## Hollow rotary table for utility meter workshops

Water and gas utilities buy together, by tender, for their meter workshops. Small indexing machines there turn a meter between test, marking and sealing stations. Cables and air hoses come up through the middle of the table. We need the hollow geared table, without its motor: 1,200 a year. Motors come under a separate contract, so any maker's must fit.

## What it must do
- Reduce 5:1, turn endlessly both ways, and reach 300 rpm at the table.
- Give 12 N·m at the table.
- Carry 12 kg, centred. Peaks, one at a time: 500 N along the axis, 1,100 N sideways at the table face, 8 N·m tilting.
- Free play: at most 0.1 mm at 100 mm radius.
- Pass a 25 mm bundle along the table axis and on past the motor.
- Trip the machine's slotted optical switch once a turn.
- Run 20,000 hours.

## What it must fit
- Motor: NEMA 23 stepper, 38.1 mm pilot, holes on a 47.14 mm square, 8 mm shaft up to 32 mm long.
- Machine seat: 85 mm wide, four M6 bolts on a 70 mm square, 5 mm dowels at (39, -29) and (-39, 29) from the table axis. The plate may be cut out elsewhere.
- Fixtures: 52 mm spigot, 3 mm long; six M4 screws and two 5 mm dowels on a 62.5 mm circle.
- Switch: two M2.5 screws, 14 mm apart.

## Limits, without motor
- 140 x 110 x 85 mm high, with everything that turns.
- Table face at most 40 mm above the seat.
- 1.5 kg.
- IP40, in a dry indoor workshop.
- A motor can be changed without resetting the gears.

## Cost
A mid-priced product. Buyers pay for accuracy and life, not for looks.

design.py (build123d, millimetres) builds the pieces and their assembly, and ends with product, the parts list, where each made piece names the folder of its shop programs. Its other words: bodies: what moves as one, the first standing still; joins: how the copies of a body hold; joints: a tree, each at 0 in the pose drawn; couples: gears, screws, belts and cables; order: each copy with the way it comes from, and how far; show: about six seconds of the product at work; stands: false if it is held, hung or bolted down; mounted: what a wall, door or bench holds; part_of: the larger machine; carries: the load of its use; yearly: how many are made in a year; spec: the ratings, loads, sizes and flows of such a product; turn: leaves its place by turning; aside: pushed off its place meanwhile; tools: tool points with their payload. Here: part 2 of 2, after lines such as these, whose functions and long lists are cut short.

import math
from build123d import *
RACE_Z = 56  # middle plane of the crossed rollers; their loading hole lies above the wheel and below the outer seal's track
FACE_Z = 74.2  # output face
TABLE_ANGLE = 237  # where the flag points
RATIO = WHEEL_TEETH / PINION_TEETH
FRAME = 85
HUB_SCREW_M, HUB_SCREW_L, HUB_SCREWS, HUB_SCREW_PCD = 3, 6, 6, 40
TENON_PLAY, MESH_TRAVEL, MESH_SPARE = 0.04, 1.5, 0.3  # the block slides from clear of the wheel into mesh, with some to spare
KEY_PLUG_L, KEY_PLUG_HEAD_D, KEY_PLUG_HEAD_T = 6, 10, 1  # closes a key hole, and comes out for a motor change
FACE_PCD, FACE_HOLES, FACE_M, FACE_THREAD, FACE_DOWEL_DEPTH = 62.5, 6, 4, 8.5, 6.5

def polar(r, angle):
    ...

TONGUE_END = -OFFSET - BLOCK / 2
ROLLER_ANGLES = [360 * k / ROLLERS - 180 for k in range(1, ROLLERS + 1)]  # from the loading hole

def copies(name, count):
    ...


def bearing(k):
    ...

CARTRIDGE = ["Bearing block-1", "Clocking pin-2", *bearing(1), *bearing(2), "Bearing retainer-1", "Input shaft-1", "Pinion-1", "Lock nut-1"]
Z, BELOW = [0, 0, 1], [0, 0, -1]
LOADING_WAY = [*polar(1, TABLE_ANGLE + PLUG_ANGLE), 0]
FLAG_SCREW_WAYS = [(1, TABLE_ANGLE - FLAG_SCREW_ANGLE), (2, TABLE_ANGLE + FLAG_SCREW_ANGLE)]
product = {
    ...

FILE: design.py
    "order": [
        {"group": "output bearing", "steps": [
            {"put": ["Hub-1"]},
            {"put": ["Output ring-1"], "from": Z, "travel": 30},
            # a feed tube hands each roller, already tilted, into the loading hole, and it is pushed round to its place, the farthest first
            *[{"put": [f"Roller-{k + 1}"], "turn": {"at": [0, 0, RACE_Z], "axis": Z, "angle": -a}, "from": LOADING_WAY, "travel": 16}
              for k, a in sorted(enumerate(ROLLER_ANGLES), key=lambda roller: -abs(roller[1]))],
            {"put": ["Loading plug-1"], "from": LOADING_WAY, "travel": 14},
            {"put": ["Plug pin-1"], "from": Z, "travel": 26},
        ]},
        {"group": "pinion shaft", "steps": [
            {"put": ["Input shaft-1"]},
            {"put": ["Pinion-1"], "from": Z, "travel": 14},
        ]},
        {"group": "cartridge", "steps": [
            {"put": ["Bearing block-1"]},
            {"put": ["Clocking pin-2"], "from": BELOW, "travel": 10},
            {"put": bearing(1), "from": BELOW, "travel": 26},
            {"put": bearing(2), "from": BELOW, "travel": 17},
            {"put": ["Bearing retainer-1"], "from": BELOW, "travel": 8},
            {"put": ["@pinion shaft"], "from": BELOW, "travel": 40},
            {"put": ["Lock nut-1"], "from": Z, "travel": 16},
        ]},
        *[{"group": f"flag screw {k}", "steps": [{"put": [f"Flag screw-{k}"]}, {"put": [f"Spring washer-{k}"], "from": [*polar(-1, angle), 0], "travel": 6}]}
          for k, angle in FLAG_SCREW_WAYS],
        *[{"group": f"block screw {k}", "steps": [{"put": [f"Block screw-{k}"]}, {"put": [f"Block washer-{k}"], "from": Z, "travel": 22}]} for k in range(1, 5)],
        {"put": ["Housing-1"]},
        {"put": ["Clocking pin-1"], "from": Z, "travel": 22},
        {"put": ["@output bearing"], "from": Z, "travel": 22},
        {"put": copies("Hub screw", HUB_SCREWS), "from": BELOW, "travel": 14},
        # the cartridge rises clear of the wheel and its screws are run in snug; the set screw then slides it into mesh, and they are tightened
        {"put": ["@cartridge"], "path": [[0, -MESH_TRAVEL, 0], [0, 0, -15]]},
        *[{"put": [f"@block screw {k}"], "from": BELOW, "travel": 34, "aside": {copy: [0, -MESH_TRAVEL, 0] for copy in CARTRIDGE}} for k in range(1, 5)],
        {"put": ["Mesh set screw-1"], "from": [0, -1, 0], "travel": 14},
        {"put": ["Outer seal-1", "Inner seal-1"], "from": Z, "travel": 18},
        {"put": ["Clamp ring-1"], "from": BELOW, "travel": 13},
        {"put": ["Reducing bush-1"], "from": BELOW, "travel": 28},
        {"put": ["Clamp pin-1"], "from": [0, -1, 0], "travel": 14},
        {"put": ["Clamp screw-1"], "from": [0, -1, 0], "travel": 22},
        {"put": ["Motor adapter-1"], "from": BELOW, "travel": 20},
        {"put": copies("Adapter screw", 4), "from": BELOW, "travel": 30},
        {"put": ["Key plug-1"], "from": [0, -1, 0], "travel": 10},
        {"put": ["Key plug-2"], "from": [0, 1, 0], "travel": 10},
        {"put": ["Home flag-1"], "from": [*polar(1, TABLE_ANGLE), 0], "travel": 10},
        *[{"put": [f"@flag screw {k}"], "from": [*polar(1, angle), 0], "travel": 8} for k, angle in FLAG_SCREW_WAYS],
    ],
    "show": [
        *[{"move": {"input": -RATIO * (270 - TABLE_ANGLE + station)}, "seconds": 0.9} for station in range(0, 361, 90)],
        {"move": {"input": 0}, "seconds": 2},
    ],
    "carries": [{"on": ["Output ring-1"], "newtons": 500}],
    "stands": False,
    "mounted": ["Housing-1"],
    "part_of": "indexing machine",
    "spec": {
        "size": [FRAME, FRAME / 2 - TONGUE_END + KEY_PLUG_HEAD_T, FACE_Z],
        "grams": 1340,
        "ip": 40,
        "mates": [["Motor adapter-1", "NEMA 23"], ["Output ring-1", "PCD 62.5"], ["Housing-1", "holes 70"]],
        "loads": [
            {"joint": "table", "newton_metres": 12},
            {"on": "Output ring-1", "newtons": 1100, "way": [1, 0, 0], "at": [0, 0, FACE_Z]},
            {"on": "Output ring-1", "newtons": 8000 / (FACE_PCD / 2), "way": BELOW, "at": [FACE_PCD / 2, 0, FACE_Z]},  # the 8 N m tilting moment
        ],
        "work": [{"drive": "input", "by": "motor", "out": "table", "travel": 72, "newtons": 12000, "rated": 3000}],
    },
}
